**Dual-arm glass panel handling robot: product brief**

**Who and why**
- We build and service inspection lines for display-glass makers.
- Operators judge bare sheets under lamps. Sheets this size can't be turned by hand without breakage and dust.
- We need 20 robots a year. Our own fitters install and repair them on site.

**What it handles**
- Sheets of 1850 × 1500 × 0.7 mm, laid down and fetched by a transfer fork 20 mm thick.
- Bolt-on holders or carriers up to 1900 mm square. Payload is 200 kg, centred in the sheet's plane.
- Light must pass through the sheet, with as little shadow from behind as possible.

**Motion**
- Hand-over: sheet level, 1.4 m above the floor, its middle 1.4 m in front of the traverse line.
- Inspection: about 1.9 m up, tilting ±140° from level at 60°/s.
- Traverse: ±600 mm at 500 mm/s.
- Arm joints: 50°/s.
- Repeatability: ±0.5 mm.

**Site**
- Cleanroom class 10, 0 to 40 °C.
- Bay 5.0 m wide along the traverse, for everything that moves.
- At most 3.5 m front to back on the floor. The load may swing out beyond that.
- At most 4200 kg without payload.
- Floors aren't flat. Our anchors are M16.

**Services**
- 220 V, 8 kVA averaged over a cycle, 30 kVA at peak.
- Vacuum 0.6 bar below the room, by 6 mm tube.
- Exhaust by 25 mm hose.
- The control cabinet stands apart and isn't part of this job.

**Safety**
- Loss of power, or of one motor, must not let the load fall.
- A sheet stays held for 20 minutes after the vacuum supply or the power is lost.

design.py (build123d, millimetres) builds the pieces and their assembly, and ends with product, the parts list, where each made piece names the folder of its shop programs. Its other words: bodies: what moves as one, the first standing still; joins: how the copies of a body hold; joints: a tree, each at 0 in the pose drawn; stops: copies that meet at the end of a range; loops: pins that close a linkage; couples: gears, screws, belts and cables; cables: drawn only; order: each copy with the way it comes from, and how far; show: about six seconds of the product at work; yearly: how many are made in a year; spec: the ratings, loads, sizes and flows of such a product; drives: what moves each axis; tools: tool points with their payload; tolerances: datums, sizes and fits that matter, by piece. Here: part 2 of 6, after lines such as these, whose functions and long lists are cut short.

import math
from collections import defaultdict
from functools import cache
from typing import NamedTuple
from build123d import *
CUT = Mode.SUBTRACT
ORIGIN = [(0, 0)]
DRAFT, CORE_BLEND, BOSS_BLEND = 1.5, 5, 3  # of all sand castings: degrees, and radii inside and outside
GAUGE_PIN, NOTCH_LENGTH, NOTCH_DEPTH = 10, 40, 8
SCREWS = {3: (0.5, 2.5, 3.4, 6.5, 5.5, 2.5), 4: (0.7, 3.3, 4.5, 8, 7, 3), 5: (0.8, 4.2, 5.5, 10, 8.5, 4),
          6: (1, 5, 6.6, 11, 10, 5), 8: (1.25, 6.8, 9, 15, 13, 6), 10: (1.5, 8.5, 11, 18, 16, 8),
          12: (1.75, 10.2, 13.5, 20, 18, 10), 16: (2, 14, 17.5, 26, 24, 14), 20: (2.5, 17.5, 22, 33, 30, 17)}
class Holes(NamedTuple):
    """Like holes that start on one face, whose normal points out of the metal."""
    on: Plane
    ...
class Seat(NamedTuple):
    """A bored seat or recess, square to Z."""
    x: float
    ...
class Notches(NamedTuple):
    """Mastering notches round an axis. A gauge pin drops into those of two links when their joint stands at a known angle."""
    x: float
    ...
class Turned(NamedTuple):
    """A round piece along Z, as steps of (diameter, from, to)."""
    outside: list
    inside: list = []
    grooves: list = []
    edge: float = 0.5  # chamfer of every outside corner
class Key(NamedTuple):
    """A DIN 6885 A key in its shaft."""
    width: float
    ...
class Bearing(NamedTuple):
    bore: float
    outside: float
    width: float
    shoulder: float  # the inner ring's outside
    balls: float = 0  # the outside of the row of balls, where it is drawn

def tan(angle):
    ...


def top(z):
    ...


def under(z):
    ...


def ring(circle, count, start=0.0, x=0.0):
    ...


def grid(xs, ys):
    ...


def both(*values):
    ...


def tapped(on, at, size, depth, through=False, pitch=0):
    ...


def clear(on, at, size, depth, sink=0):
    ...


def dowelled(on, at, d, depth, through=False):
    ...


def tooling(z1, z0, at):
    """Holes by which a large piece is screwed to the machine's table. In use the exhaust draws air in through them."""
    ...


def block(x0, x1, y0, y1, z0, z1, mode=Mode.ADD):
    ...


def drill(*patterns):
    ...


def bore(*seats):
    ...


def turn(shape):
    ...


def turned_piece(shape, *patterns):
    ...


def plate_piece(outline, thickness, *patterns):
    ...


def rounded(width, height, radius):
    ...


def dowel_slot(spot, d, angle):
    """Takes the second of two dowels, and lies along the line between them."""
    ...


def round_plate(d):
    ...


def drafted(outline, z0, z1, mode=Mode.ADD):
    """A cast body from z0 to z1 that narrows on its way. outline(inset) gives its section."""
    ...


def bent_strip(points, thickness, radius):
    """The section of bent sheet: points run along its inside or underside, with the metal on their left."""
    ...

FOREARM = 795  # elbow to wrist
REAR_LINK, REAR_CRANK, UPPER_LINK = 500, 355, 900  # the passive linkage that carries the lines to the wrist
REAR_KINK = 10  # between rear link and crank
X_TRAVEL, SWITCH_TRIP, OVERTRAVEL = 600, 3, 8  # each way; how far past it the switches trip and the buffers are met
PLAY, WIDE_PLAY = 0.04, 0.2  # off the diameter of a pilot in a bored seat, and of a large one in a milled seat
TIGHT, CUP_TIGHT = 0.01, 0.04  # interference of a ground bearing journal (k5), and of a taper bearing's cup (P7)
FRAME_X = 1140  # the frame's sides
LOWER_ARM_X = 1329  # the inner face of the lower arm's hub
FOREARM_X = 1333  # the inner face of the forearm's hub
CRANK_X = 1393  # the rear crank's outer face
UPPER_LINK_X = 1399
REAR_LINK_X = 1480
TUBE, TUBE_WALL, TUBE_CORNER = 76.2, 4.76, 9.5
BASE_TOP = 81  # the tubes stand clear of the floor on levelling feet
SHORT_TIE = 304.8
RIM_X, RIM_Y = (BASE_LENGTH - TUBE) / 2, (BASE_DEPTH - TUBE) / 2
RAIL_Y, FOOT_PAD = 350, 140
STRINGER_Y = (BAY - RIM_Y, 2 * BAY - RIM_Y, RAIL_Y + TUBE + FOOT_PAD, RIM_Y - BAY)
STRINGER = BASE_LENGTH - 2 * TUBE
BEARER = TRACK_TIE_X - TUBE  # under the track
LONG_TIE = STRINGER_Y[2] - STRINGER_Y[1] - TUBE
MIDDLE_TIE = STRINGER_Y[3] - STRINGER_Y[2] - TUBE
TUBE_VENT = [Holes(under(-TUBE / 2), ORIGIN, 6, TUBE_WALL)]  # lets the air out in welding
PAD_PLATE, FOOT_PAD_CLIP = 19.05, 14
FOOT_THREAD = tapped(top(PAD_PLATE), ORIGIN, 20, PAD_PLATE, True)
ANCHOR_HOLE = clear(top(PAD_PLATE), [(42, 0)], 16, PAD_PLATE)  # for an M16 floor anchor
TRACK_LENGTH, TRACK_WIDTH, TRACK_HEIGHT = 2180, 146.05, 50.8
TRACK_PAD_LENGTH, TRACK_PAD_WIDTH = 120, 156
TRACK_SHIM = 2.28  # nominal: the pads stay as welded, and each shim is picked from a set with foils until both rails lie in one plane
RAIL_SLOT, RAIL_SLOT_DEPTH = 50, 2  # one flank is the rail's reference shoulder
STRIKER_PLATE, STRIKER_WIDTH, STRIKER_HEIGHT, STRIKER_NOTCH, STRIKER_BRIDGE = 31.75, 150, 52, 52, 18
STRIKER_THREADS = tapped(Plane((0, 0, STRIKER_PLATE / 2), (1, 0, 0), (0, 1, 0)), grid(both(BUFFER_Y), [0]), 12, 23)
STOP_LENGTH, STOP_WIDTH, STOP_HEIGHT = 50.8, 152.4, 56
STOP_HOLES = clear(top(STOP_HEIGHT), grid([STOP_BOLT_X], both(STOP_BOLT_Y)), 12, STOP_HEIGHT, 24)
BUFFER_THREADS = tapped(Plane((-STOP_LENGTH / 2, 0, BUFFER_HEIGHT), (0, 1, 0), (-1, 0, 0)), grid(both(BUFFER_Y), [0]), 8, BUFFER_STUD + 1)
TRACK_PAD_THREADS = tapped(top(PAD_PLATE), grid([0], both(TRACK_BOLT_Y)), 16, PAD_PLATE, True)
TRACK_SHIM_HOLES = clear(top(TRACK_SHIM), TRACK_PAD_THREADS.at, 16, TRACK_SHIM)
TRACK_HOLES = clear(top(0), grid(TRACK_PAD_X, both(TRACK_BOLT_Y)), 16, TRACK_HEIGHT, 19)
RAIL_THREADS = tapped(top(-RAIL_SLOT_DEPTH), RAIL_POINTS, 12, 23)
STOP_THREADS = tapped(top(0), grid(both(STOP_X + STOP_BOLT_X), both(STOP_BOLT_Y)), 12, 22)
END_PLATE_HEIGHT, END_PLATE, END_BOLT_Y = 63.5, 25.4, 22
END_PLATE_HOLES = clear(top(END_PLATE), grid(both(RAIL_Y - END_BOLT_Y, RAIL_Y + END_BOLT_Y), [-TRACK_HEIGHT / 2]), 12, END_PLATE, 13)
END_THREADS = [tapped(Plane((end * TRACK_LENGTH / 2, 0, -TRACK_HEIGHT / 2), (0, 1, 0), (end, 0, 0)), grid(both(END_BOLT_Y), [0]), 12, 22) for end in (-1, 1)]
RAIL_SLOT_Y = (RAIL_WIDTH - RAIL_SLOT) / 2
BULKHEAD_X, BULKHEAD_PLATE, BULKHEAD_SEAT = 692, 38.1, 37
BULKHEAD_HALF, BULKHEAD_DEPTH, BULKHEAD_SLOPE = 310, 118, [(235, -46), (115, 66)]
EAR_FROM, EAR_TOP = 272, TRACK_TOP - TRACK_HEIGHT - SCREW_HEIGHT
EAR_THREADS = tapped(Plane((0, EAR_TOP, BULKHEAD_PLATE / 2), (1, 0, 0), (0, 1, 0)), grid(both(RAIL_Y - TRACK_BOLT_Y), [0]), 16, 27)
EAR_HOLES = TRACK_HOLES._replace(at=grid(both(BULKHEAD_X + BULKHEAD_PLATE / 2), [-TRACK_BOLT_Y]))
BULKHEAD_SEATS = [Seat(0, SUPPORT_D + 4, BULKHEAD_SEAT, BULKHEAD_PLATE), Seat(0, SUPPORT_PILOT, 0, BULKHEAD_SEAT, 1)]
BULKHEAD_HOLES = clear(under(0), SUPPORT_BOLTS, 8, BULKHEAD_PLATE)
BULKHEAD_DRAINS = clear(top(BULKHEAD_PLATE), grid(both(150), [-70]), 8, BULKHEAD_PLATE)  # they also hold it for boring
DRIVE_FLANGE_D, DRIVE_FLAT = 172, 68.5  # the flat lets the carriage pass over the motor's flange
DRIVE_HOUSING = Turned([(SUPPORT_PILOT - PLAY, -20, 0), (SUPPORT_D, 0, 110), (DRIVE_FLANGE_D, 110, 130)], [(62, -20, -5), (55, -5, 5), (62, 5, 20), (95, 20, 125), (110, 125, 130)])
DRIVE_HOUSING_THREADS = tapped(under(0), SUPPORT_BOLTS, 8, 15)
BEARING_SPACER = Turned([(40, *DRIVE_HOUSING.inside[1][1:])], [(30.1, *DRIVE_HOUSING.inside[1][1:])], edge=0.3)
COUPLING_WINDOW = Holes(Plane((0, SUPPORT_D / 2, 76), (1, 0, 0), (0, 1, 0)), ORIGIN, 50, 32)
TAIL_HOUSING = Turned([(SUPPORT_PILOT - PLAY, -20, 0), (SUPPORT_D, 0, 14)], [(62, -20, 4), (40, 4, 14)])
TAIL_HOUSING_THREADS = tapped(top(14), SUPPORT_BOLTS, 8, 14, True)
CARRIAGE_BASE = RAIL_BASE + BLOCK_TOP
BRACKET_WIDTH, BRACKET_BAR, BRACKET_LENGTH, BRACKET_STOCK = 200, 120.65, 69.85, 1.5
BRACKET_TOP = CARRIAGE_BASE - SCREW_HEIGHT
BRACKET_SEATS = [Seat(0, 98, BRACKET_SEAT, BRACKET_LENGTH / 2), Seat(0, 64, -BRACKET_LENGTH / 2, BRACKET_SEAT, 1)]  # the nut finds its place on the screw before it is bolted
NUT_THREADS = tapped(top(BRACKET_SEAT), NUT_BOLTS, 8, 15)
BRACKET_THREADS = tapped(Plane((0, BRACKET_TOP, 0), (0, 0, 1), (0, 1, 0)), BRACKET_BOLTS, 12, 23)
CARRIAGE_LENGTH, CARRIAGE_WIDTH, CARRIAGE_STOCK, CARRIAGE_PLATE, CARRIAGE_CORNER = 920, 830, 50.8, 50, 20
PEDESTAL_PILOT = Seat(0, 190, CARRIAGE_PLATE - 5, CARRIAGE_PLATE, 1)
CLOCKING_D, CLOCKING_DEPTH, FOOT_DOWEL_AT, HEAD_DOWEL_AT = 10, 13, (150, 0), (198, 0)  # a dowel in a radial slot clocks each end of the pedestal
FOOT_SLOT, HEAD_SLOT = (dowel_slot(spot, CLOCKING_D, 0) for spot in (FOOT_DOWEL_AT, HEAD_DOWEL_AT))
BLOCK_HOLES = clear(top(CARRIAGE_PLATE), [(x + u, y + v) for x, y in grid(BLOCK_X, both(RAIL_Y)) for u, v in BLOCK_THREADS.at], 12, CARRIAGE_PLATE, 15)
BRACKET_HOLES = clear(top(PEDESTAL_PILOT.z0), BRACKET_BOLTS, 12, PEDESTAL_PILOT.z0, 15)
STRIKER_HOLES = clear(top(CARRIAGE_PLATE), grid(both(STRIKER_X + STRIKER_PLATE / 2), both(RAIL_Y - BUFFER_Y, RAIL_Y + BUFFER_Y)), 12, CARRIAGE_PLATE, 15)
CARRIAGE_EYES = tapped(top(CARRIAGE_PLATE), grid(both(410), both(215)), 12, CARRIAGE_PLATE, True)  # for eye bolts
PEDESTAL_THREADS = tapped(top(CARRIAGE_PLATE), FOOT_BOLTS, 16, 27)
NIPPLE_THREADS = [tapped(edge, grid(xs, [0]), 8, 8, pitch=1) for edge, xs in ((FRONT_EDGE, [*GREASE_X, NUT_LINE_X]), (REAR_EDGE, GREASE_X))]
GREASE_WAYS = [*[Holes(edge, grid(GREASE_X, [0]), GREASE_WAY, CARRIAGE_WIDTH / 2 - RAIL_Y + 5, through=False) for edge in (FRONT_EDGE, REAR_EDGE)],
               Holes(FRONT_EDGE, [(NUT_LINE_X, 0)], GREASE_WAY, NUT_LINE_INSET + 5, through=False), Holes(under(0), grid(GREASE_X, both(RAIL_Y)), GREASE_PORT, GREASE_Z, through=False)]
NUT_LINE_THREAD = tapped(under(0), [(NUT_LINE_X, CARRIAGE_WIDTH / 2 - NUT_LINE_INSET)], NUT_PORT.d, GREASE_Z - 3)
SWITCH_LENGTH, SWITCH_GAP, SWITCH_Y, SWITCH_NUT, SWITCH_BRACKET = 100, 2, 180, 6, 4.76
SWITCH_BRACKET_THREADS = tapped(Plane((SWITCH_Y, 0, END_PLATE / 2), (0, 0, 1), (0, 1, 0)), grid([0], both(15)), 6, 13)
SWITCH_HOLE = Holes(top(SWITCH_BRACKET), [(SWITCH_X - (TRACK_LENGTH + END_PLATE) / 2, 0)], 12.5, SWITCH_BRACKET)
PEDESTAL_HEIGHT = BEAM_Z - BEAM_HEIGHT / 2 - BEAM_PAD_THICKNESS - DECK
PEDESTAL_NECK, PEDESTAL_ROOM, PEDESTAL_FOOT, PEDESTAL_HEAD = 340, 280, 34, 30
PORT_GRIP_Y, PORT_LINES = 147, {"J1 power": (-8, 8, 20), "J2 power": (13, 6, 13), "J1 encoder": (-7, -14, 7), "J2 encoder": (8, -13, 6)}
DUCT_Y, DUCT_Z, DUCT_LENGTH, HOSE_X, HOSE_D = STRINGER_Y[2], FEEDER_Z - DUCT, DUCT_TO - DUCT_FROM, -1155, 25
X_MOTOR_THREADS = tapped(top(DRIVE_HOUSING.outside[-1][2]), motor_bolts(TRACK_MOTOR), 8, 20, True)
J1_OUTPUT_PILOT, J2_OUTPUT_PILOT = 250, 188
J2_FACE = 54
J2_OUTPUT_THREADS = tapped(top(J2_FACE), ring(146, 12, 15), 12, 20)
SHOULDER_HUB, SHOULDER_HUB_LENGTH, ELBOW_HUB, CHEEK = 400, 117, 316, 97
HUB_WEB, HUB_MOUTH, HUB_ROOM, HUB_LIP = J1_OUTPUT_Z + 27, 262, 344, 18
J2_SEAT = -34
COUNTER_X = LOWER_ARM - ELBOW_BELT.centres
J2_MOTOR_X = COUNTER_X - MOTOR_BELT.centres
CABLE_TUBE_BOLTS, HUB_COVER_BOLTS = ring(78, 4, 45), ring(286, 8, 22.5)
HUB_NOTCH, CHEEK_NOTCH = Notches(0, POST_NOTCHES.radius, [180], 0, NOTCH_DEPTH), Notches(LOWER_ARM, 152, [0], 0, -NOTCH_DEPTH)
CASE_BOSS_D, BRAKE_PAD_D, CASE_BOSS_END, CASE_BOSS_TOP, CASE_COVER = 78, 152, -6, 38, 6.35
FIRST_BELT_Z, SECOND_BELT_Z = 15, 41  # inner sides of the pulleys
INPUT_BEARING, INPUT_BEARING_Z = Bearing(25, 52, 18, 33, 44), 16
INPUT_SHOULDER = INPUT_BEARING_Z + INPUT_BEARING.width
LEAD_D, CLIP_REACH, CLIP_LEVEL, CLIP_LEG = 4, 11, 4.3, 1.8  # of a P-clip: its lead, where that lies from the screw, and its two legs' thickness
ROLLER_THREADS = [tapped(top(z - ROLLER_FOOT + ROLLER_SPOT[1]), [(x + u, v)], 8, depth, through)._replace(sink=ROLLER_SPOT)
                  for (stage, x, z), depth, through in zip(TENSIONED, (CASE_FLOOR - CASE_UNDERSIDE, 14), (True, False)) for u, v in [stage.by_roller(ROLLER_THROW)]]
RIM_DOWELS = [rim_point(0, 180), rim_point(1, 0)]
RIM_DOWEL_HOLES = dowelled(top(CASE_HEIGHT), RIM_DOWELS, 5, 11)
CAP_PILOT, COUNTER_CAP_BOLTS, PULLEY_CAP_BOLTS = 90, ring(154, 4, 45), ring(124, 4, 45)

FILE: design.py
# The belts are set and checked through these, with the countershaft in both its bearings; grey plugs close them
TENSIONER_WAYS = Holes(top(CASE_COVER), [holes.at[0] for holes in ROLLER_THREADS], 40, CASE_COVER)
COVER_DOWEL_HOLE = dowelled(top(CASE_COVER), RIM_DOWELS[:1], RIM_DOWEL_HOLES.d, CASE_COVER, True)
COVER_DOWEL_SLOT = dowel_slot(RIM_DOWELS[1], RIM_DOWEL_HOLES.d, 0)
CAP_THREADS = tapped(top(CASE_COVER), [(COUNTER_X + x, y) for x, y in COUNTER_CAP_BOLTS] + [(J2_MOTOR_X + x, y) for x, y in PULLEY_CAP_BOLTS], 5, CASE_COVER, True)
COUNTER_BEARING, COUNTER_BEARING_Z = Bearing(20, 37, 9, 25.5, 33), 69
COUNTER_CAP = Turned([(CAP_PILOT - PLAY, -8.35, 0), (172, 0, 15), (136, 15, 50)], [(37, -8.35, 0.85), (30, 0.85, 6), (0, 6, 32), (56, 32, 50)], edge=1.5)
COUNTER_CAP_HOLES = clear(top(15), COUNTER_CAP_BOLTS, 5, 15, 5.5)
PULLEY_CAP = Turned([(CAP_PILOT - 0.4, -5, 0), (152, 0, 15), (104, 15, 32)], [(76, -5, 20), (0, 20, 32)], edge=1.5)
PULLEY_CAP_HOLES = clear(top(15), PULLEY_CAP_BOLTS, 5, 15, 5.5)
COUNTERSHAFT = Turned([(20 + TIGHT, 5, COUNTER_BEARING_Z + 9)])
INPUT_SHAFT = Turned([(24 - 1.5 * PLAY, -148, INPUT_BEARING_Z - 5), (25 + TIGHT, INPUT_BEARING_Z - 5, INPUT_SHOULDER), (32, INPUT_SHOULDER, SECOND_BELT_Z), (25, SECOND_BELT_Z, 69)],
                     grooves=[(23.9, INPUT_BEARING_Z - 1.3, INPUT_BEARING_Z), (23.9, 66, 67.3)])
CENTRE_DEPTH = 4  # the 60 degree centre hole that a shaft is turned on
COUNTER_KEY = Key(6, 6, 45, 3.5, 20, 41)
INPUT_KEYS = [Key(8, 7, 32, 4, 24, -129), Key(8, 7, 20, 4, 25, 53.5), Key(8, 7, 20, 4, 24, CASE_BOSS_END - 16)]  # reducer, pulley, brake

# ---------------------------------------------------------------- forearm
FOREARM_HUB, FOREARM_HUB_LENGTH, HEAD_D, HEAD_FROM, HEAD_TO = 320, 122, 220, -118, 39
FOREARM_ROWS = ((80, 124, 5, 117), (170, 94, 5, 116), (250, 78, 5, 104), (340, 72, 2, 78), (410, 70, -14, 61), (560, 70, -64, 40), (700, 70, -86, 34), (FOREARM, 72, -88, 32))
FOREARM_CAVITY = ((95, 100, 22, 100), (170, 76, 22, 98), (250, 60, 22, 86), (340, 54, 19, 60), (410, 53, 3, 44), (560, 53, -47, 23), (670, 53, -65, 16))
FOREARM_CORNER = 14
J2_OUTPUT_Z = LOWER_ARM_X + J2_SEAT + J2_FACE - FOREARM_X
FOREARM_WEB, FOREARM_MOUTH, FOREARM_ROOM = J2_OUTPUT_Z + 24, 180, 260
SLEEVE_D, SLEEVE_FROM = 160, -68
WAVE_PILOT = 140
FOREARM_INNER_SEATS = [Seat(0, J2_OUTPUT_PILOT, 0, J2_OUTPUT_Z, -1), Seat(FOREARM, WAVE_PILOT, HEAD_FROM, SLEEVE_FROM, -1)]
FOREARM_OUTER_SEATS = [Seat(0, 172, FOREARM_WEB, FOREARM_WEB + 4), Seat(0, 44, J2_OUTPUT_Z, FOREARM_WEB),
                       Seat(FOREARM, SLEEVE_D, HEAD_TO - 24, HEAD_TO, 1)]
HEAD_ROOM = Seat(FOREARM, SLEEVE_D + 6, SLEEVE_FROM, HEAD_TO - 22)  # cored relief behind the sleeve's seat
FOREARM_HOLES = clear(top(FOREARM_WEB), J2_OUTPUT_THREADS.at, 12, FOREARM_WEB - J2_OUTPUT_Z)
FOREARM_TOOLING = tooling(FOREARM_HUB_LENGTH, HEAD_FROM, grid((220, 630), [0]))
WRIST_BOLTS, WAVE_BOLTS = ring(190, 8, 22.5), ring(158, 12, 15)
WRIST_THREADS = tapped(top(HEAD_TO), [(FOREARM + x, y) for x, y in WRIST_BOLTS], 8, 17)
WAVE_THREADS = tapped(under(HEAD_FROM), [(FOREARM + x, y) for x, y in WAVE_BOLTS], 6, 14)
# J2 is mastered with the forearm square to the lower arm, and T with the frame in line with the forearm.
FOREARM_NOTCHES, HEAD_NOTCH = Notches(0, CHEEK_NOTCH.radius, both(90), 0, NOTCH_DEPTH), Notches(FOREARM, 103, [0], HEAD_FROM, HEAD_FROM + NOTCH_DEPTH)

# ---------------------------------------------------------------- tilt drive, in the left wrist
TILT_RATIO = 160
# Hollow strain wave unit 40: its seat at z = 0, its output toward the frame.
WAVE_FACE, WAVE_INPUT_END = 30, -48
WAVE_CASE = Turned([(WAVE_PILOT - WIDE_PLAY, -40, 0), (175, 0, 14), (WAVE_PILOT - WIDE_PLAY, 14, 25)], [(56, -40, 2), (119, 2, 6), (129, 6, 20), (119, 20, 25)])
WAVE_OUTPUT = Turned([(118, 2.3, 6.1), (128.8, 6.1, 19.9), (118 - 2 * PLAY, 19.9, WAVE_FACE)], [(56, 2.3, WAVE_FACE)])
WAVE_INPUT = Turned([(64, WAVE_INPUT_END, -40.3), (55, -40.3, WAVE_FACE - 1)], [(46, WAVE_INPUT_END, WAVE_FACE - 1)])
WAVE_HOLES = clear(top(14), WAVE_BOLTS, 6, 14)
WAVE_OUTPUT_THREADS = tapped(top(WAVE_FACE), ring(88, 12, 15), 6, 11)
WAVE_INPUT_THREADS = tapped(under(WAVE_INPUT_END), ring(55, 6), 4, 6.5)
# The pieces behind it: z = 0 on the outer face of the forearm's head.
WRIST_FLANGE_D, WRIST_FLANGE, WRIST_PILOT = 212, 10, 136
STATOR_D, STATOR_BORE, ROTOR_BORE, AIR_GAP, STATOR_STACK, END_WINDING = 115, 87, 72, 0.6, 25, 6.5
ROTOR_END = HEAD_FROM - WAVE_INPUT_END - HEAD_TO
STATOR_Z, ROTOR_BEARING_Z, BRAKE_Z, BRAKE_D, BRAKE_LENGTH = -96, -61, -47, 87, 36
ENCODER_Z, ENCODER_D, ENCODER_LENGTH = BRAKE_Z + BRAKE_LENGTH, 44, 14
# The housing has play in the forearm, so that it centres itself on the rotor's bearing before it is bolted.
# The reducer's input locates the rotor; that bearing's outer ring floats in its bore, under a wave washer that bears on the brake.
ROTOR_BEARING, IDLE_BEARING = Bearing(20, 42, 12, 27), Bearing(60, 110, 28, 96)
WAVE_WASHER, WAVE_STRIP, WAVE_ROOM = (41.4, 34), 0.4, BRAKE_Z - ROTOR_BEARING_Z - ROTOR_BEARING.width
MOTOR_HOUSING = Turned([(SLEEVE_D - WIDE_PLAY, -105, 0), (WRIST_FLANGE_D, 0, WRIST_FLANGE)],
                       [(STATOR_D + 0.05, -105, STATOR_Z + STATOR_STACK), (111, STATOR_Z + STATOR_STACK, ROTOR_BEARING_Z), (ROTOR_BEARING.outside, ROTOR_BEARING_Z, BRAKE_Z),
                        (WRIST_PILOT, BRAKE_Z, WRIST_FLANGE)])
WRIST_FLANGE_HOLES = clear(top(WRIST_FLANGE), WRIST_BOLTS, 8, WRIST_FLANGE)
BRAKE_BOLTS, ENCODER_BOLTS, LEAD_HOLE_AT = ring(72, 3, 60), ring(34, 2, 90), (49, 0)
BRAKE_THREADS = tapped(top(BRAKE_Z), BRAKE_BOLTS, 4, BRAKE_Z - ROTOR_BEARING_Z, True)
HOUSING_EARTH = tapped(top(BRAKE_Z), [(-8, -54)], 5, BRAKE_Z - ROTOR_BEARING_Z, True)
LEAD_HOLE = Holes(top(BRAKE_Z), [LEAD_HOLE_AT], 9, BRAKE_Z - ROTOR_BEARING_Z)
ROTOR_SHAFT = Turned([(46 - PLAY, ROTOR_END - 6, ROTOR_END), (76, ROTOR_END, STATOR_Z), (ROTOR_BORE - 0.03, STATOR_Z, STATOR_Z + STATOR_STACK),
                      (25, STATOR_Z + STATOR_STACK, ROTOR_BEARING_Z), (20 + TIGHT, ROTOR_BEARING_Z, BRAKE_Z + 2), (14 - 0.02, BRAKE_Z + 2, BRAKE_Z + 28), (10 - 0.02, BRAKE_Z + 28, ENCODER_Z + 11)])
ROTOR_SHAFT_HOLES = clear(top(STATOR_Z + STATOR_STACK), WAVE_INPUT_THREADS.at, 4, STATOR_Z + STATOR_STACK - ROTOR_END, 13.5)
BRAKE_BODY = Turned([(BRAKE_D, 0, BRAKE_LENGTH)], [(27, 0, 8), (62, 8, 14), (27, 14, BRAKE_LENGTH)])
BRAKE_DISC = Turned([(26, 2, 8.1), (60, 8.1, 13.9), (26, 13.9, 26)], [(14, 2, 26)])
ENCODER_BODY = Turned([(ENCODER_D, 0, ENCODER_LENGTH)], [(21, 0, 12), (0, 12, ENCODER_LENGTH)])
ENCODER_HUB = Turned([(20, 1, 11)], [(10, 1, 11)])
BRAKE_KEY = Key(5, 5, 16, 3, 14, BRAKE_Z + 15)
BRAKE_HOLES = clear(top(BRAKE_LENGTH), BRAKE_BOLTS, 4, BRAKE_LENGTH)
ENCODER_THREADS = tapped(top(BRAKE_LENGTH), ENCODER_BOLTS, 3, 7.5)
ENCODER_HOLES = clear(top(ENCODER_LENGTH), ENCODER_BOLTS, 3, ENCODER_LENGTH)
# A clamp on a deck over the brake holds the wrist's two cables, and the next one stands in the upper link. Between them the cables
# lie in a loop, 700 long in all, and share out the wrist's 121 degrees: 170 degrees a metre, where they bear 360.
CLAMP_SIZE, CLAMP_LANE, CLAMP_LEVEL, WRIST_CABLES = (14, 36, 16), 6, 10.5, (8, 6)  # the motor's cable and the encoder's
CLAMP_HOLES = clear(top(CLAMP_SIZE[2]), grid([0], both(14)), 4, CLAMP_SIZE[2])
WRIST_DECK_D, WRIST_DECK_FLAT, WRIST_DECK_SHEET, DECK_CLAMP_Y = 128, 30, 4.76, -43
WRIST_DECK_HOLES = clear(top(WRIST_DECK_SHEET), BRAKE_BOLTS, 4, WRIST_DECK_SHEET)
WRIST_DECK_THREADS = tapped(top(WRIST_DECK_SHEET), [(x, DECK_CLAMP_Y + y) for x, y in CLAMP_HOLES.at], 4, WRIST_DECK_SHEET, True)

# The right wrist idles on a toroidal roller bearing, which tilts, and floats inside itself by IDLE_FLOAT each way.
# It is greased for life between two shaft seals, whose lips stay on the trunnion's ground journals over that float
IDLE_END, IDLE_FLOAT, SEAL_WIDTH, SEAL_SHAFTS = HEAD_FROM - HEAD_TO, 6, 8, (70, IDLE_BEARING.bore)
IDLE_BEARING_Z = IDLE_END + SEAL_WIDTH + IDLE_FLOAT + 2
IDLE_SHOULDER = IDLE_BEARING_Z + IDLE_BEARING.width
OUTER_SEAL_Z = IDLE_SHOULDER + IDLE_FLOAT + 4
IDLE_HOUSING = Turned([(WAVE_PILOT - WIDE_PLAY, IDLE_END, SLEEVE_FROM - HEAD_TO + 2), (SLEEVE_D - WIDE_PLAY, SLEEVE_FROM - HEAD_TO + 2, 0), (WRIST_FLANGE_D, 0, WRIST_FLANGE)],
                      [(IDLE_BEARING.outside, IDLE_END, IDLE_SHOULDER), (102, IDLE_SHOULDER, OUTER_SEAL_Z), (IDLE_BEARING.outside, OUTER_SEAL_Z, OUTER_SEAL_Z + SEAL_WIDTH + 1),
                       (WRIST_PILOT, OUTER_SEAL_Z + SEAL_WIDTH + 1, WRIST_FLANGE)], [(112.6, IDLE_BEARING_Z - 2.65, IDLE_BEARING_Z)])
TRUNNION_END, TRUNNION_TIP = IDLE_END - WAVE_FACE, OUTER_SEAL_Z + SEAL_WIDTH + IDLE_FLOAT + 2
TRUNNION = Turned([(118 - 2 * PLAY, TRUNNION_END, TRUNNION_END + 14), (SEAL_SHAFTS[0], TRUNNION_END + 14, IDLE_BEARING_Z), (IDLE_BEARING.bore + TIGHT, IDLE_BEARING_Z, TRUNNION_TIP)],
                  [(40, TRUNNION_END, TRUNNION_TIP)], [(57, IDLE_SHOULDER, IDLE_SHOULDER + 2.15)], 1)
TRUNNION_THREADS = tapped(under(TRUNNION_END), WAVE_OUTPUT_THREADS.at, 6, 14, True)

# ---------------------------------------------------------------- cable linkage; z = 0 on the face that looks at a pivot's flange
PIN_D, PIN_BORE, PIN_PITCH, PIVOT_OD, PIVOT_WIDTH, PIVOT_LAND, PIN_NUT = 50, 36, 1.5, 72, 15, 3, 11  # two taper roller bearings 32910
PIVOT_STACK = 2 * PIVOT_WIDTH + PIVOT_LAND
PIN_FLANGE_D, PIN_FLANGE, PIN_SUNK, PIN_BOLTS = 110, 12, 8, ring(88, 6, 30)
PIN_JOURNAL = [(57, -2, 0), (PIN_D, 0, PIVOT_STACK + PIN_NUT + 1)]
PIN_RELIEF = [(PIN_D - 2.3, PIVOT_STACK - 3, PIVOT_STACK)]
PIVOT_PIN = Turned([(PIN_FLANGE_D - WIDE_PLAY, -2 - PIN_FLANGE, -2), *PIN_JOURNAL], [(PIN_BORE, -2 - PIN_FLANGE, PIN_JOURNAL[1][2])], PIN_RELIEF, 1)
PIVOT_PIN_HOLES = clear(top(-2), PIN_BOLTS, 6, PIN_FLANGE, 6.5)
WRIST_PIN_BACK = FOREARM_X + HEAD_TO + WRIST_FLANGE - UPPER_LINK_X
WRIST_PIN = Turned([(WRIST_PILOT - WIDE_PLAY, WRIST_PIN_BACK - 3, WRIST_PIN_BACK), (WRIST_FLANGE_D, WRIST_PIN_BACK, -2), *PIN_JOURNAL],
                   [(124, WRIST_PIN_BACK - 3, -9), (PIN_BORE, -9, PIN_JOURNAL[1][2])], PIN_RELIEF, 1)
WRIST_PIN_HOLES = clear(top(-2), WRIST_BOLTS, 8, -2 - WRIST_PIN_BACK, 8.5)
HUB_COVER_HEIGHT = REAR_LINK_X - 2 - PIN_FLANGE + PIN_SUNK - LOWER_ARM_X - SHOULDER_HUB_LENGTH
HUB_COVER = Turned([(HUB_MOUTH - WIDE_PLAY, -5, 0), (310, 0, HUB_COVER_HEIGHT)], [(240, -5, 6), (40, 6, HUB_COVER_HEIGHT - PIN_SUNK), (PIN_FLANGE_D, HUB_COVER_HEIGHT - PIN_SUNK, HUB_COVER_HEIGHT)], edge=1.5)
HUB_COVER_HOLES = clear(top(HUB_COVER_HEIGHT), HUB_COVER_BOLTS, 8, HUB_COVER_HEIGHT, 9)
HUB_PIN_THREADS = tapped(top(HUB_COVER_HEIGHT - PIN_SUNK), PIN_BOLTS, 6, HUB_COVER_HEIGHT - PIN_SUNK - 6, True)


class Link(NamedTuple):
    """A hollow cast link with a boss at each end, and a window in its outer face."""
    length: float
    radii: tuple
    half: float
    thickness: float
    window: tuple = ()  # from, to


REAR = Link(REAR_LINK, (112, 102), 56, 58, (170, 340))
CRANK = Link(REAR_CRANK, (102, 88), 62, 60)
UPPER = Link(UPPER_LINK, (86, 106), 74, 56, (190, 720))
LINK_WALL, LINK_BLEND, LINK_EDGE, LINK_STEP, LINK_MOUTH, TUNNEL_HALF = 8, 50, 5, 2, 104, 27
WINDOW_HALF, WINDOW_DEPTH, WINDOW_LEDGE, WINDOW_CORNER, WINDOW_SHEET = 39, 13, 17, 12, 1.52
CAP_D, CAP_HEIGHT, CAP_BOLTS = 134, 12, ring(119, 4, 45)
PIVOT_CAP = Turned([(CAP_D, 0, CAP_HEIGHT)], [(LINK_MOUTH, 0, 8), (0, 8, CAP_HEIGHT)], edge=2)
PIVOT_CAP_HOLES = clear(top(CAP_HEIGHT), CAP_BOLTS, 5, CAP_HEIGHT, 5.5)
CAP_RING, CAP_BOSS, CAP_RING_DEPTH = 98, 56, 1.5  # a sunk ring in its face leaves a rim and a boss
OFFSET = REAR_LINK_X - CRANK_X  # the rear link's hollow boss reaches across to the crank
OFFSET_D, OFFSET_ROOM, OFFSET_FLOOR, OFFSET_PILOT, OFFSET_CIRCLE, CABLE_HOLE = 196, 160, 18, 124, 82, 54
OFFSET_HOLES = clear(top(OFFSET_FLOOR - OFFSET), [(REAR_LINK + x, y) for x, y in ring(OFFSET_CIRCLE, 4, 45)], 8, OFFSET_FLOOR + 5, 2)
CRANK_FLOOR = 24
OFFSET_THREADS = tapped(under(5), [spot for kink in both(REAR_KINK) for spot in ring(OFFSET_CIRCLE, 4, 45 + kink)], 8, CRANK_FLOOR - 5, True)  # a set for each arm
CRANK_PIN_THREADS = tapped(under(PIN_SUNK), [(REAR_CRANK + x, y) for x, y in PIN_BOLTS], 6, CRANK_FLOOR - PIN_SUNK, True)
CRANK_SEATS = [Seat(0, OFFSET_PILOT, 0, 5, -1), Seat(0, CABLE_HOLE, 5, CRANK_FLOOR), Seat(REAR_CRANK, PIN_FLANGE_D, 0, PIN_SUNK, -1), Seat(REAR_CRANK, 40, PIN_SUNK, CRANK_FLOOR)]
# Under the upper link's cover two clamps hold the wrist's lines, and between them each cable has a plug that passes the links' throats
LINK_FLOOR, LINK_CLAMP_X, LINK_BREAK_X = LINK_STEP + LINK_WALL, (360, 556), (425, 495)
LINK_CLAMP_THREADS = tapped(under(LINK_STEP), [(x + u, v) for x in LINK_CLAMP_X for u, v in CLAMP_HOLES.at], 4, LINK_WALL, True)


def pivot_seats(x):
    """Inner bearing's seat, the land between the two, outer bearing's seat."""
    return [Seat(x, PIVOT_OD - CUP_TIGHT, 0, PIVOT_WIDTH, -1), Seat(x, PIVOT_OD - 7, PIVOT_WIDTH, PIVOT_WIDTH + PIVOT_LAND),
            Seat(x, PIVOT_OD - CUP_TIGHT, PIVOT_WIDTH + PIVOT_LAND, PIVOT_STACK, 1)]


def link_tooling(link):
    """Through the floor under the window, or through both walls of a link without one."""
    a, b = link.window or (link.radii[0], link.length - link.radii[1])
    return tooling(LINK_STEP + LINK_WALL if link.window else link.thickness, 0, grid((a + 36, b - 36), [0]))


def cap_threads(link):
    return tapped(top(link.thickness), [(x + u, v) for x in (0, link.length) for u, v in CAP_BOLTS], 5, 12)


def window_screws(link):
    a, b = link.window[0] + 14, link.window[1] - 14
    count = 2 + int((b - a) / 200)
    return grid([a + (b - a) * k / (count - 1) for k in range(count)], both(WINDOW_HALF - 8.5))


def window_threads(link):
    return tapped(top(link.thickness - WINDOW_DEPTH), window_screws(link), 5, 12)


def window_holes(link):
    return clear(top(WINDOW_SHEET), window_screws(link), 5, WINDOW_SHEET)


# ---------------------------------------------------------------- glass frame: Y = 0 on a member's outer face, Z = 0 on the tilt axis
FRAME_SIZE = 2 * FRAME_X
MEMBER_WIDTH, MEMBER_FRONT, MEMBER_BACK, MEMBER_CORNER = 70, 40, -70, 4
MEMBER_OUTER_WALL, MEMBER_WALL = 12, 6
LEDGE, LEDGE_FACE, GALLERY = 30, -50, 8  # the ledge carries the load; a vacuum gallery runs behind it
GALLERY_Y, GALLERY_Z = -MEMBER_WIDTH - 2, (MEMBER_BACK + LEDGE_FACE) / 2
GALLERY_WALL = (LEDGE_FACE - MEMBER_BACK - GALLERY) / 2
CHAMBER = (MEMBER_WIDTH - MEMBER_WALL - MEMBER_OUTER_WALL, MEMBER_FRONT - MEMBER_BACK - 2 * MEMBER_WALL, 2)  # width, height, corner
CHAMBER_Y, CHAMBER_Z = -MEMBER_OUTER_WALL - CHAMBER[0] / 2, (MEMBER_FRONT + MEMBER_BACK) / 2
OUTER_FACE, BACK_FACE = Plane((0, 0, 0), (1, 0, 0), (0, 1, 0)), under(MEMBER_BACK)
# The rated load, a holder or carrier with its glass, is bolted to these threads in all four ledges, which hold it at any tilt
FIXTURE_PITCH, FIXTURE_Y = 210, -MEMBER_WIDTH - 17
FIXTURE_THREADS = tapped(top(LEDGE_FACE), [(k * FIXTURE_PITCH, FIXTURE_Y) for k in range(-4, 5)], 8, LEDGE_FACE - MEMBER_BACK, True)
CORNER_LEG, CORNER_WALL, CORNER_LENGTH, CORNER_SCREWS, CORNER_ROWS = 152.4, 25.4, 92, (80, 145), both(30)  # stock angle, inside the mitres
CORNER_HOLES = clear(OUTER_FACE, grid(both(*[FRAME_X - s for s in CORNER_SCREWS]), [row - CHAMBER_Z for row in CORNER_ROWS]), 6, MEMBER_OUTER_WALL, 6.5)
CORNER_THREADS = [tapped(Plane((0, MEMBER_OUTER_WALL, CORNER_LENGTH / 2), (1, 0, 0), (0, -1, 0)), grid(CORNER_SCREWS, CORNER_ROWS), 6, 18),
                  tapped(Plane((MEMBER_OUTER_WALL, 0, CORNER_LENGTH / 2), (0, 1, 0), (-1, 0, 0)), grid(CORNER_SCREWS, CORNER_ROWS), 6, 18)]
HUB_BOLTS = grid(both(90), both(21))
HUB_BOLT_HOLES = clear(Plane((0, -MEMBER_OUTER_WALL, 0), (1, 0, 0), (0, -1, 0)), HUB_BOLTS, 12, MEMBER_OUTER_WALL)
HUB_DOWEL_X = 72  # one dowel locates the frame on each hub, and one in a slot clocks it
HUB_DOWEL_HOLE = dowelled(OUTER_FACE, [(-HUB_DOWEL_X, 0)], 10, MEMBER_OUTER_WALL, True)
HUB_DOWEL_SLOT = OUTER_FACE * dowel_slot((HUB_DOWEL_X, 0), HUB_DOWEL_HOLE.d, 0)
ACCESS_HOLES = Holes(Plane((0, -MEMBER_WIDTH, 0), (1, 0, 0), (0, -1, 0)), HUB_BOLTS + grid(both(HUB_DOWEL_X), [0]), 20, MEMBER_WALL)
LINE_ENTRY = Holes(OUTER_FACE, ORIGIN, 30, MEMBER_OUTER_WALL)
# Hose and cable run far along the idle side before they leave it, so that over 1500 of each share out the 400 degrees of wrist and tilt
LINE_EXIT_X, INLET_X, OUTLET_X = 850, -980, 1010
LINE_EXITS = Holes(BACK_FACE, grid(both(LINE_EXIT_X), [-CHAMBER_Y]), 20, MEMBER_WALL)
PORT_THREADS = tapped(BACK_FACE, grid([INLET_X, *both(OUTLET_X)], [-GALLERY_Y]), 5, GALLERY_WALL + 1, True)  # the idle side's gallery feeds both rails
GALLERY_PLUG_X, GALLERY_PLUG_D, GALLERY_PLUG_LENGTH = 1050, 9.5, 10  # rubber, squeezed by a sixth
FRAME_CLIP_X, WALL_THREAD_Y = 1040, 7
FRAME_CLIP_THREADS = tapped(BACK_FACE, grid(both(FRAME_CLIP_X), [WALL_THREAD_Y]), 5, 9)
HUB_FACE = FOREARM_X + HEAD_FROM - WAVE_FACE - FRAME_X
HUB_SKIRT = HUB_FACE + WAVE_FACE - IDLE_FLOAT
FRAME_HUB = Turned([(252, 0, HUB_SKIRT)], [(50, 0, HUB_FACE), (118, HUB_FACE, HUB_FACE + 4), (184, HUB_FACE + 4, HUB_SKIRT)], edge=2)
FRAME_HUB_HOLES = clear(under(0), WAVE_OUTPUT_THREADS.at, 6, HUB_FACE, HUB_FACE - 16)
FRAME_HUB_THREADS = tapped(under(0), HUB_BOLTS, 12, 27)
FRAME_HUB_DOWELS = dowelled(under(0), grid(both(HUB_DOWEL_X), [0]), HUB_DOWEL_HOLE.d, 12)
SKIRT_NOTCH = Notches(0, HEAD_NOTCH.radius, [0], HUB_SKIRT, HUB_SKIRT - NOTCH_DEPTH)
FITTING_HEIGHT, FITTING_END = 13, 22

# ---------------------------------------------------------------- holder for a sixth-generation sheet, clear so that it casts no shadow under the lamps
GLASS_SIZE, GLASS_THICKNESS, GLASS_PLAY = (1850, 1500), 0.7, 3
RIB_X = [x for x, _ in FIXTURE_THREADS.at[::2]]
RIB_WIDTH, RIB_HEIGHT, RIB_HALF, RIB_FOOT_X, STRIP = 25, 60, 1066, 1030, 8
RIB_SCREW_X, RIB_SCREW, RIB_SCREW_LENGTH = FRAME_X + FIXTURE_Y, 10, 30  # shoulder screws, which leave the acrylic free to grow
RIB_FOOT, RIB_SLOT = RIB_SCREW_LENGTH - 0.2, (16.4, 10.4)
RIB_HOLE = Holes(top(RIB_FOOT), [(-RIB_SCREW_X, 0)], RIB_SLOT[1], RIB_FOOT)
FORK_GAP = 35  # the cups hold the sheet so far over the frame's rim: a transfer fork of 20 lays it on them, sinks and draws back
GLASS_Z = MEMBER_FRONT + FORK_GAP
CUP_PITCH, CUP_D, CUP_HEIGHT = 350, 25, GLASS_Z - LEDGE_FACE - RIB_HEIGHT - STRIP
CUP_BODY = CUP_HEIGHT - 9
CUP_THREADS = tapped(top(STRIP), [(k * CUP_PITCH, 0) for k in range(-2, 3)], 5, STRIP, True)
GROOVE_WIDTH, GROOVE_DEPTH, RIB_PORT_X, RIB_STUD, FEED_OFFSET = 8, 4, -1010, 10, 90
RIB_WAY = Holes(top(RIB_HEIGHT), [(RIB_PORT_X, 0)], 6, RIB_HEIGHT - RIB_STUD, through=False)
RIB_PORT = tapped(under(0), RIB_WAY.at, 5, RIB_STUD + 0.5, True)
SHEET_STOP, STOP_LEAD_IN = (16, CUP_HEIGHT + 13), 10  # thickness and height; the bevel that guides the sheet in

# Two vacuum circuits take the ribs in turn, and either holds the sheet alone. In each, a rail's chamber is a tank of 9.7 l behind a
# check valve; a latching valve joins it to the rail's gallery, and a switch there reads what the cups have
TANK_X, TANK_END, TANK_GLUE, CHECK_X, VALVE_X, SENSOR_X = 950, 12.7, 0.1, 935, 880, 790
VALVE_SIZE, VALVE_Y, VALVE_LUG, VALVE_WAY = (26, 62, 24), (WALL_THREAD_Y - FIXTURE_Y) / 2, 6, 4
VALVE_HOLES = clear(top(VALVE_LUG), grid([0], both(VALVE_Y - WALL_THREAD_Y)), 5, VALVE_LUG)

class Circuit(NamedTuple):
    quarter: int  # its rail's place in the frame
    way: int  # along that rail, toward the idle side
    ribs: list

    @property
    def feeds(self):
        return PORT_THREADS._replace(at=[(x - FEED_OFFSET, -GALLERY_Y) for x in self.ribs])

    @property
    def check(self):
        return PORT_THREADS._replace(at=[(self.way * CHECK_X, -CHAMBER_Y)])

    @property
    def sensor(self):
        return PORT_THREADS._replace(at=[(self.way * SENSOR_X, -GALLERY_Y)])

    @property
    def valve_ways(self):
        return Holes(BACK_FACE, grid([self.way * VALVE_X], (-CHAMBER_Y, -GALLERY_Y)), VALVE_WAY, PORT_THREADS.depth)

    @property
    def clip(self):
        return FRAME_CLIP_THREADS._replace(at=[(self.way * FRAME_CLIP_X, WALL_THREAD_Y)])

    @property
    def patterns(self):
        valve = tapped(BACK_FACE, [(self.way * VALVE_X + x, VALVE_Y + y) for x, y in VALVE_HOLES.at], 5, 12)
        return [self.valve_ways, PORT_THREADS._replace(at=self.feeds.at + self.check.at + self.sensor.at), valve, self.clip]


CIRCUITS = [Circuit(0, 1, RIB_X[1::2]), Circuit(2, -1, RIB_X[::2])]

# ---------------------------------------------------------------- wiring
HOOD_AT, HOOD_LENGTH, HOOD_WIDTH, HOOD_HEIGHT, HOOD_FOOT, HOOD_SHEET, HOOD_BEND = (0, 324), 330, 174, 112, 24, 1.52, 1.5
HOOD_NOTCH, HOOD_NOTCH_HEIGHT, HOOD_RELIEF = 220, 100, 4
HOOD_HOLES = clear(top(HOOD_SHEET), grid(both(HOOD_LENGTH / 2 + HOOD_FOOT / 2 + 2), both(45)), 5, HOOD_SHEET)
HOOD_WINDOW, LID_SIZE, LID_SCREWS = (280, 126), (322, 150), grid(both(151), both(45))  # for the plugs and the cell
CLINCH_HOLES = Holes(top(HOOD_HEIGHT), LID_SCREWS, 6.4, HOOD_SHEET)
LID_HOLES = clear(top(HOOD_SHEET), LID_SCREWS, 5, HOOD_SHEET)
BOARD_AT, BOARD_SIZE, BOARD_THICKNESS, STANDOFF = (-98, -12), (110, 100), 1.6, 10
BOARD_HOLES = Holes(top(BOARD_THICKNESS), grid(both(BOARD_SIZE[0] / 2 - 5), both(BOARD_SIZE[1] / 2 - 5)), 3.2, BOARD_THICKNESS)
BOARD_PLUGS = {"left J2": (38, -38), "left J1": (38, -20), "right J1": (38, -2), "right J2": (38, 16), "tilt": (12, -38), "vacuum": (12, -20), "valve": (12, -2), "trunk": (8, 37)}
CELL_AT, PLUG_HEIGHT = (-36, 0), 9
CELL_PEGS = Holes(top(BOARD_THICKNESS), grid([CELL_AT[0]], both(8.5)), 3.2, BOARD_THICKNESS)  # of the cell's holder
GLAND_HEIGHT, GLAND_BACK = 76, 10
GLANDS = {"Vacuum gland": (125, 14, 6), "Signal gland": (BOARD_AT[0] + BOARD_PLUGS["trunk"][0], 25, 14)}  # place, thread, cable
HOOD_BACK = Plane((0, HOOD_WIDTH / 2, GLAND_HEIGHT), (1, 0, 0), (0, 1, 0))
GLAND_HOLES = [Holes(HOOD_BACK, [(x, 0)], d + 0.5, HOOD_SHEET) for x, d, _ in GLANDS.values()]
# Each motor has a cable of its own, which passes a split entry in the hood: place and diameter.
ENTRY, ENTRY_CORNER = (124, 32), 6
J1_CABLE, J2_CABLE = PORT_LINES["J1 power"][2], PORT_LINES["J2 power"][2]
ENTRY_LINES = {"right J2": (35, J2_CABLE), "right J1": (13, J1_CABLE), "left J1": (-13, J1_CABLE), "left J2": (-35, J2_CABLE), "tilt": (-52, 8)}
DECK_EARTH, EARTH_CABLE = tapped(top(CARRIAGE_PLATE), [(250, 330)], 5, 13), 6
# Outside, cable and length. No two kinds of plug mate with each other.
INLINE_PLUGS = {"Inline power plug": (28, J2_CABLE, 110), "Inline plug": (22, WRIST_CABLES[0], 80), "Inline encoder plug": (16, WRIST_CABLES[1], 76), "Inline signal plug": (15, 6, 72),
                "Inline brake plug": (10, LEAD_D, 56), "Link power plug": (13, WRIST_CABLES[0], 64), "Link signal plug": (13, WRIST_CABLES[1], 56), "Inline union": (13, 6, 36)}
CLIP_PAD, CLIP_HEIGHT = 19, 4
LUG_THICKNESS, LUG_REACH = 1, 18


def on_deck(at, holes):
    return [(HOOD_AT[0] + at[0] + x, HOOD_AT[1] + at[1] + y) for x, y in holes.at]


DECK_THREADS = [DECK_EARTH, tapped(top(CARRIAGE_PLATE), on_deck((0, 0), HOOD_HOLES), 5, 13),
                tapped(top(CARRIAGE_PLATE), on_deck(BOARD_AT, BOARD_HOLES), 3, 8)]


class Carrier(NamedTuple):
    """A closed cable carrier; its loop lies toward +X from both end brackets."""
    x: float
    inside: float
    radius: float

    @property
    def holes(self):
        return clear(top(CARRIER_WALL), grid(CARRIER_SCREW_X, both(self.inside / 2 + 4)), 5, CARRIER_WALL)

    @property
    def loop(self):
        """The far side of the loop, with the carriage in the middle."""
        return self.x + (X_TRAVEL + OVERTRAVEL) / 2 + 26 + self.radius

    def threads(self, z, thickness, x=0.0, y=0.0):
        return tapped(top(z), [(x + u, y + v) for u, v in self.holes.at], 5, thickness, True)


CARRIER_HEIGHT, CARRIER_WALL, CARRIER_END, CARRIER_COLLAR, CARRIER_SCREW_X = 48, 6, 70, 30, (-62, -40)
CABLE_CARRIER, HOSE_CARRIER = Carrier(400, 120, 150), Carrier(HOSE_X + 115, 36, 100)  # the hose's carrier lies on its side
# Two trays on the stringer behind the track. They, the shelf and the tow arm have X = 0 at their end bracket's mouth.
TRAY_BACK, TRAY_LENGTH, TRAY_WIDTH, HOSE_TRAY_WIDTH, TRAY_HEIGHT, TRAY_SHEET, TRAY_BEND = 80, 830, 152, 310, 34, 3.04, 3
TRAY_THREADS = CABLE_CARRIER.threads(TRAY_SHEET, TRAY_SHEET)
HOSE_TRAY_THREADS = HOSE_CARRIER.threads(TRAY_SHEET, TRAY_SHEET, y=HOSE_CARRIER.radius)
# The moving end brackets stand on a shelf at the carriage's edge, and on a tow arm that hangs from the duct.
SHELF_SHEET, SHELF_BEND, SHELF_WIDTH = 4.76, 5, 100
SHELF_TOP = BASE_TOP + TRAY_SHEET + 2 * CABLE_CARRIER.radius
SHELF_Y, SHELF_DROP = CARRIAGE_WIDTH / 2 - STRINGER_Y[2], SHELF_TOP - CARRIAGE_BASE - 5
SHELF_THREADS = CABLE_CARRIER.threads(0, SHELF_SHEET)
SHELF_BOLT_X, SHELF_BOLT_Z = [-SHELF_WIDTH / 2 + x for x in both(25)], CARRIAGE_PLATE / 2
SHELF_HOLES = clear(Plane((0, SHELF_Y + SHELF_SHEET, CARRIAGE_BASE + SHELF_BOLT_Z - SHELF_TOP), (1, 0, 0), (0, 1, 0)), grid(SHELF_BOLT_X, [0]), 8, SHELF_SHEET)
EDGE_THREADS = tapped(Plane((CABLE_CARRIER.x, CARRIAGE_WIDTH / 2, SHELF_BOLT_Z), (1, 0, 0), (0, 1, 0)), SHELF_HOLES.at, 8, 17)
TOW_FOOT, TOW_WIDTH, TOW_LENGTH, TOW_HALF = BASE_TOP + 12, 30, 100, 32
TOW_HEIGHT = DUCT_Z + 30 - TOW_FOOT
TOW_THREADS = HOSE_CARRIER.threads(0, SHELF_SHEET)

PANEL_X, PANEL_WIDTH, PANEL_HEIGHT, PANEL_FOOT, SOCKET_HEIGHT = -20, 680, 104, 56, 58
SOCKET_FRONT, SOCKET_BACK, PANEL_NUT = 26, 16, 6
SOCKET_THREADS = {"Exhaust union": 32, "Vacuum union": 14, "Power socket": 40, "Tilt socket": 25, "Signal socket": 32}
SOCKETS = {"exhaust": (-305, "Exhaust union"), "track": (-240, "Signal socket"), "X": (-170, "Power socket"), "vacuum": (-85, "Vacuum union"), "right J2": (-25, "Power socket"),
           "right J1": (48, "Power socket"), "left J1": (121, "Power socket"), "left J2": (194, "Power socket"), "tilt": (252, "Tilt socket"), "trunk": (305, "Signal socket")}  # place, piece
SOCKET_HOLES = [Holes(Plane((0, TRAY_SHEET, SOCKET_HEIGHT), (1, 0, 0), (0, 1, 0)), [(x, 0)], SOCKET_THREADS[name] + 0.5, TRAY_SHEET) for x, name in SOCKETS.values()]
EARTH_HOLE = clear(Plane((0, TRAY_SHEET, SOCKET_HEIGHT), (1, 0, 0), (0, 1, 0)), [(-118, -30)], 5, TRAY_SHEET)


# ================================================================ made pieces: base
def box_section(width, height, wall, corner):
    with BuildSketch(Plane.YZ) as section:
        RectangleRounded(width, height, corner)
        RectangleRounded(width - 2 * wall, height - 2 * wall, corner - wall, mode=CUT)
    return section.sketch


def mitre_ends(half):
    """Cuts both ends at 45 degrees, through X = +-half on Y = 0, with the long side toward +Y."""
    for way in (-1, 1):
        split(bisect_by=Plane((way * half, 0, 0), z_dir=(way, -1, 0)), keep=Keep.BOTTOM)


def base_tube(length, mitred=False):
    with BuildPart() as tube:
        extrude(box_section(TUBE, TUBE, TUBE_WALL, TUBE_CORNER), length / 2 + TUBE * mitred, both=True)
        if mitred:
            mitre_ends(length / 2)
        drill(*TUBE_VENT)
    return tube.part


@cache
def make_base_long_rim():
    return base_tube(2 * RIM_X, mitred=True)


@cache
def make_base_end_rim():
    return base_tube(2 * RIM_Y, mitred=True)


@cache
def make_base_stringer():
    return base_tube(STRINGER)


@cache
def make_base_bearer():
    return base_tube(BEARER)


@cache
def make_base_long_tie():
    return base_tube(LONG_TIE)


@cache
def make_base_middle_tie():
    return base_tube(MIDDLE_TIE)


@cache
def make_base_short_tie():
    return base_tube(SHORT_TIE)


def foot_pad_outline():
    with BuildSketch() as outline:
        Rectangle(FOOT_PAD, FOOT_PAD)
        chamfer(outline.vertices(), FOOT_PAD_CLIP)  # clears the weld in a corner of the lattice
    return outline.sketch


@cache
def make_foot_pad():
    return plate_piece(foot_pad_outline(), PAD_PLATE, FOOT_THREAD, ANCHOR_HOLE)


def track_pad_outline():
    return rounded(TRACK_PAD_LENGTH, TRACK_PAD_WIDTH, 8)


@cache
def make_track_pad():
    return plate_piece(track_pad_outline(), PAD_PLATE, TRACK_PAD_THREADS)


def tray(width, threads):
    with BuildPart() as channel:
        extrude(Plane.YZ.offset(-TRAY_BACK) * bent_strip([(-width / 2, TRAY_HEIGHT), (-width / 2, 0), (width / 2, 0), (width / 2, TRAY_HEIGHT)], TRAY_SHEET, TRAY_BEND),
                TRAY_LENGTH, dir=(1, 0, 0))
        drill(threads)
    return channel.part


@cache
def make_cable_tray():
    return tray(TRAY_WIDTH, TRAY_THREADS)


@cache
def make_hose_tray():
    return tray(HOSE_TRAY_WIDTH, HOSE_TRAY_THREADS)


@cache
def make_connector_panel():
    with BuildPart() as panel:
        extrude(Plane.YZ * bent_strip([(0, PANEL_HEIGHT), (0, 0), (PANEL_FOOT, 0)], TRAY_SHEET, TRAY_BEND), PANEL_WIDTH / 2, both=True)
        drill(*SOCKET_HOLES, EARTH_HOLE)
    return panel.part


# ================================================================ made pieces: traverse
@cache
def make_track_shim():
    return plate_piece(track_pad_outline(), TRACK_SHIM, TRACK_SHIM_HOLES)


def bulkhead_outline(stock=0.0):
    """Stock lies on the two ears."""
    half = [(BULKHEAD_HALF, -BULKHEAD_DEPTH), (BULKHEAD_HALF, EAR_TOP + stock), (EAR_FROM, EAR_TOP + stock), (EAR_FROM, BULKHEAD_SLOPE[0][1]), *BULKHEAD_SLOPE]
    with BuildSketch() as outline:
        Polygon(*half, *[(-x, y) for x, y in half[::-1]], align=None)
        fillet([v for v in outline.vertices() if abs(v.X) < EAR_FROM - 1], 30)
        fillet([v for v in outline.vertices() if abs(abs(v.X) - EAR_FROM) < 1 and v.Y < EAR_TOP - 1], 5)
    return outline.sketch


@cache
def make_bulkhead():
    with BuildPart() as plate:
        extrude(bulkhead_outline(), BULKHEAD_PLATE, dir=(0, 0, 1))
        bore(*BULKHEAD_SEATS)
        drill(BULKHEAD_HOLES, BULKHEAD_DRAINS, EAR_THREADS)
    return plate.part


@cache
def make_track_beam():
    with BuildPart() as beam:
        block(*both(TRACK_LENGTH / 2, TRACK_WIDTH / 2), -TRACK_HEIGHT, 0)
        block(*both(TRACK_LENGTH / 2), RAIL_SLOT_Y - RAIL_SLOT / 2, RAIL_SLOT_Y + RAIL_SLOT / 2, -RAIL_SLOT_DEPTH, 0, CUT)
        drill(TRACK_HOLES, EAR_HOLES, RAIL_THREADS, STOP_THREADS, *END_THREADS)
    return beam.part


@cache
def make_track_end_plate():
    with BuildPart() as plate:
        block(*both(RAIL_Y + TRACK_WIDTH / 2), -END_PLATE_HEIGHT, 0, 0, END_PLATE)
        drill(END_PLATE_HOLES, SWITCH_BRACKET_THREADS)
    return plate.part


@cache
def make_stop_block():
    with BuildPart() as stop:
        block(*both(STOP_LENGTH / 2, STOP_WIDTH / 2), 0, STOP_HEIGHT)
        drill(STOP_HOLES, BUFFER_THREADS)
    return stop.part


def striker_outline(stock=0.0):
    """Its face under the carriage lies on Y = 0."""
    with BuildSketch() as outline:
        with Locations((0, (stock - STRIKER_HEIGHT) / 2)):
            Rectangle(STRIKER_WIDTH, STRIKER_HEIGHT + stock)
        with Locations((0, -STRIKER_HEIGHT)):
            RectangleRounded(STRIKER_NOTCH, 2 * (STRIKER_HEIGHT - STRIKER_BRIDGE), 5, mode=CUT)
    return outline.sketch


@cache
def make_striker():
    return plate_piece(striker_outline(), STRIKER_PLATE, STRIKER_THREADS)


def switch_bracket_outline():
    near, far = SWITCH_HOLE.at[0][0] - 16, END_PLATE / 2
    with BuildSketch() as outline:
        with Locations(((near + far) / 2, 0)):
            RectangleRounded(far - near, 50, 5)
        with Locations(*SWITCH_BRACKET_THREADS.at):
            SlotOverall(14, SCREWS[6][2], mode=CUT)  # to set where the switch trips
    return outline.sketch


@cache
def make_switch_bracket():
    return plate_piece(switch_bracket_outline(), SWITCH_BRACKET, SWITCH_HOLE)


@cache
def make_screw_drive_housing():
    with BuildPart() as housing:
        turn(DRIVE_HOUSING)
        block(*both(DRIVE_FLANGE_D / 2), DRIVE_FLAT, DRIVE_FLANGE_D, *DRIVE_HOUSING.outside[-1][1:], CUT)
        drill(DRIVE_HOUSING_THREADS, X_MOTOR_THREADS, COUPLING_WINDOW)
    return housing.part


@cache
def make_bearing_spacer():
    return turned_piece(BEARING_SPACER)


@cache
def make_screw_tail_housing():
    return turned_piece(TAIL_HOUSING, TAIL_HOUSING_THREADS)


@cache
def make_nut_bracket():
    with BuildPart() as bracket:
        block(*both(BRACKET_WIDTH / 2), BRACKET_TOP + BRACKET_STOCK - BRACKET_BAR, BRACKET_TOP, *both(BRACKET_LENGTH / 2))
        bore(*BRACKET_SEATS)
        drill(NUT_THREADS, BRACKET_THREADS)
    return bracket.part


def carriage_outline():
    return rounded(CARRIAGE_LENGTH, CARRIAGE_WIDTH, CARRIAGE_CORNER)


@cache
def make_carriage_plate():
    with BuildPart() as plate:
        extrude(carriage_outline(), CARRIAGE_PLATE)
        bore(PEDESTAL_PILOT)
        extrude(top(CARRIAGE_PLATE) * FOOT_SLOT, CLOCKING_DEPTH, dir=(0, 0, -1), mode=CUT)
        drill(BLOCK_HOLES, STRIKER_HOLES, BRACKET_HOLES, PEDESTAL_THREADS, CARRIAGE_EYES, EDGE_THREADS, *DECK_THREADS, *NIPPLE_THREADS, *GREASE_WAYS, NUT_LINE_THREAD)
    return plate.part


@cache
def make_carrier_shelf():
    with BuildPart() as shelf:
        extrude(Plane.YZ * bent_strip([(TRAY_WIDTH / 2, 0), (SHELF_Y, 0), (SHELF_Y, -SHELF_DROP)], SHELF_SHEET, SHELF_BEND), SHELF_WIDTH, dir=(-1, 0, 0))
        drill(SHELF_HOLES, SHELF_THREADS)
    return shelf.part


@cache
def make_junction_hood():
    a, b, t = HOOD_LENGTH / 2, HOOD_WIDTH / 2, HOOD_SHEET
    hat = [(-a - HOOD_FOOT, 0), (-a + t, 0), (-a + t, HOOD_HEIGHT - t), (a - t, HOOD_HEIGHT - t), (a - t, 0), (a + HOOD_FOOT, 0)]
    flaps = [(-b + t, 2), (-b + t, HOOD_HEIGHT - t), (b - t, HOOD_HEIGHT - t), (b - t, 2)]
    with BuildPart() as hood:
        extrude(Plane.XZ * bent_strip(hat, t, HOOD_BEND), b - HOOD_RELIEF, both=True)
        extrude(Plane.YZ * bent_strip(flaps, t, HOOD_BEND), a - HOOD_RELIEF, both=True)
        block(*both(HOOD_NOTCH / 2), -HOOD_WIDTH, 0, 0, HOOD_NOTCH_HEIGHT, CUT)  # the cables' way out, close to the pedestal
        extrude(top(HOOD_HEIGHT) * rounded(*HOOD_WINDOW, 8), -t, mode=CUT)
        extrude(HOOD_BACK * rounded(*ENTRY, ENTRY_CORNER), -t, mode=CUT)
        drill(HOOD_HOLES, CLINCH_HOLES, *GLAND_HOLES)
    return hood.part


def hood_lid_outline():
    return rounded(*LID_SIZE, 6)


@cache
def make_hood_lid():
    return plate_piece(hood_lid_outline(), HOOD_SHEET, LID_HOLES)


def board_outline():
    return rounded(*BOARD_SIZE, 3)


@cache
def make_encoder_board():
    return plate_piece(board_outline(), BOARD_THICKNESS, BOARD_HOLES, CELL_PEGS)


# ================================================================ made pieces: pedestal and beam
def pedestal_room(extra=0.0):
    """The pedestal's hollow, which stays as cast."""
    with BuildPart() as room:
        drafted(lambda inset: round_plate(PEDESTAL_ROOM + 2 * extra * tan(DRAFT) - 2 * inset), PEDESTAL_HEIGHT + 4 + extra, PEDESTAL_FOOT)
        fillet(room.faces().sort_by(Axis.Z)[0].edges(), 6)
    return room.part
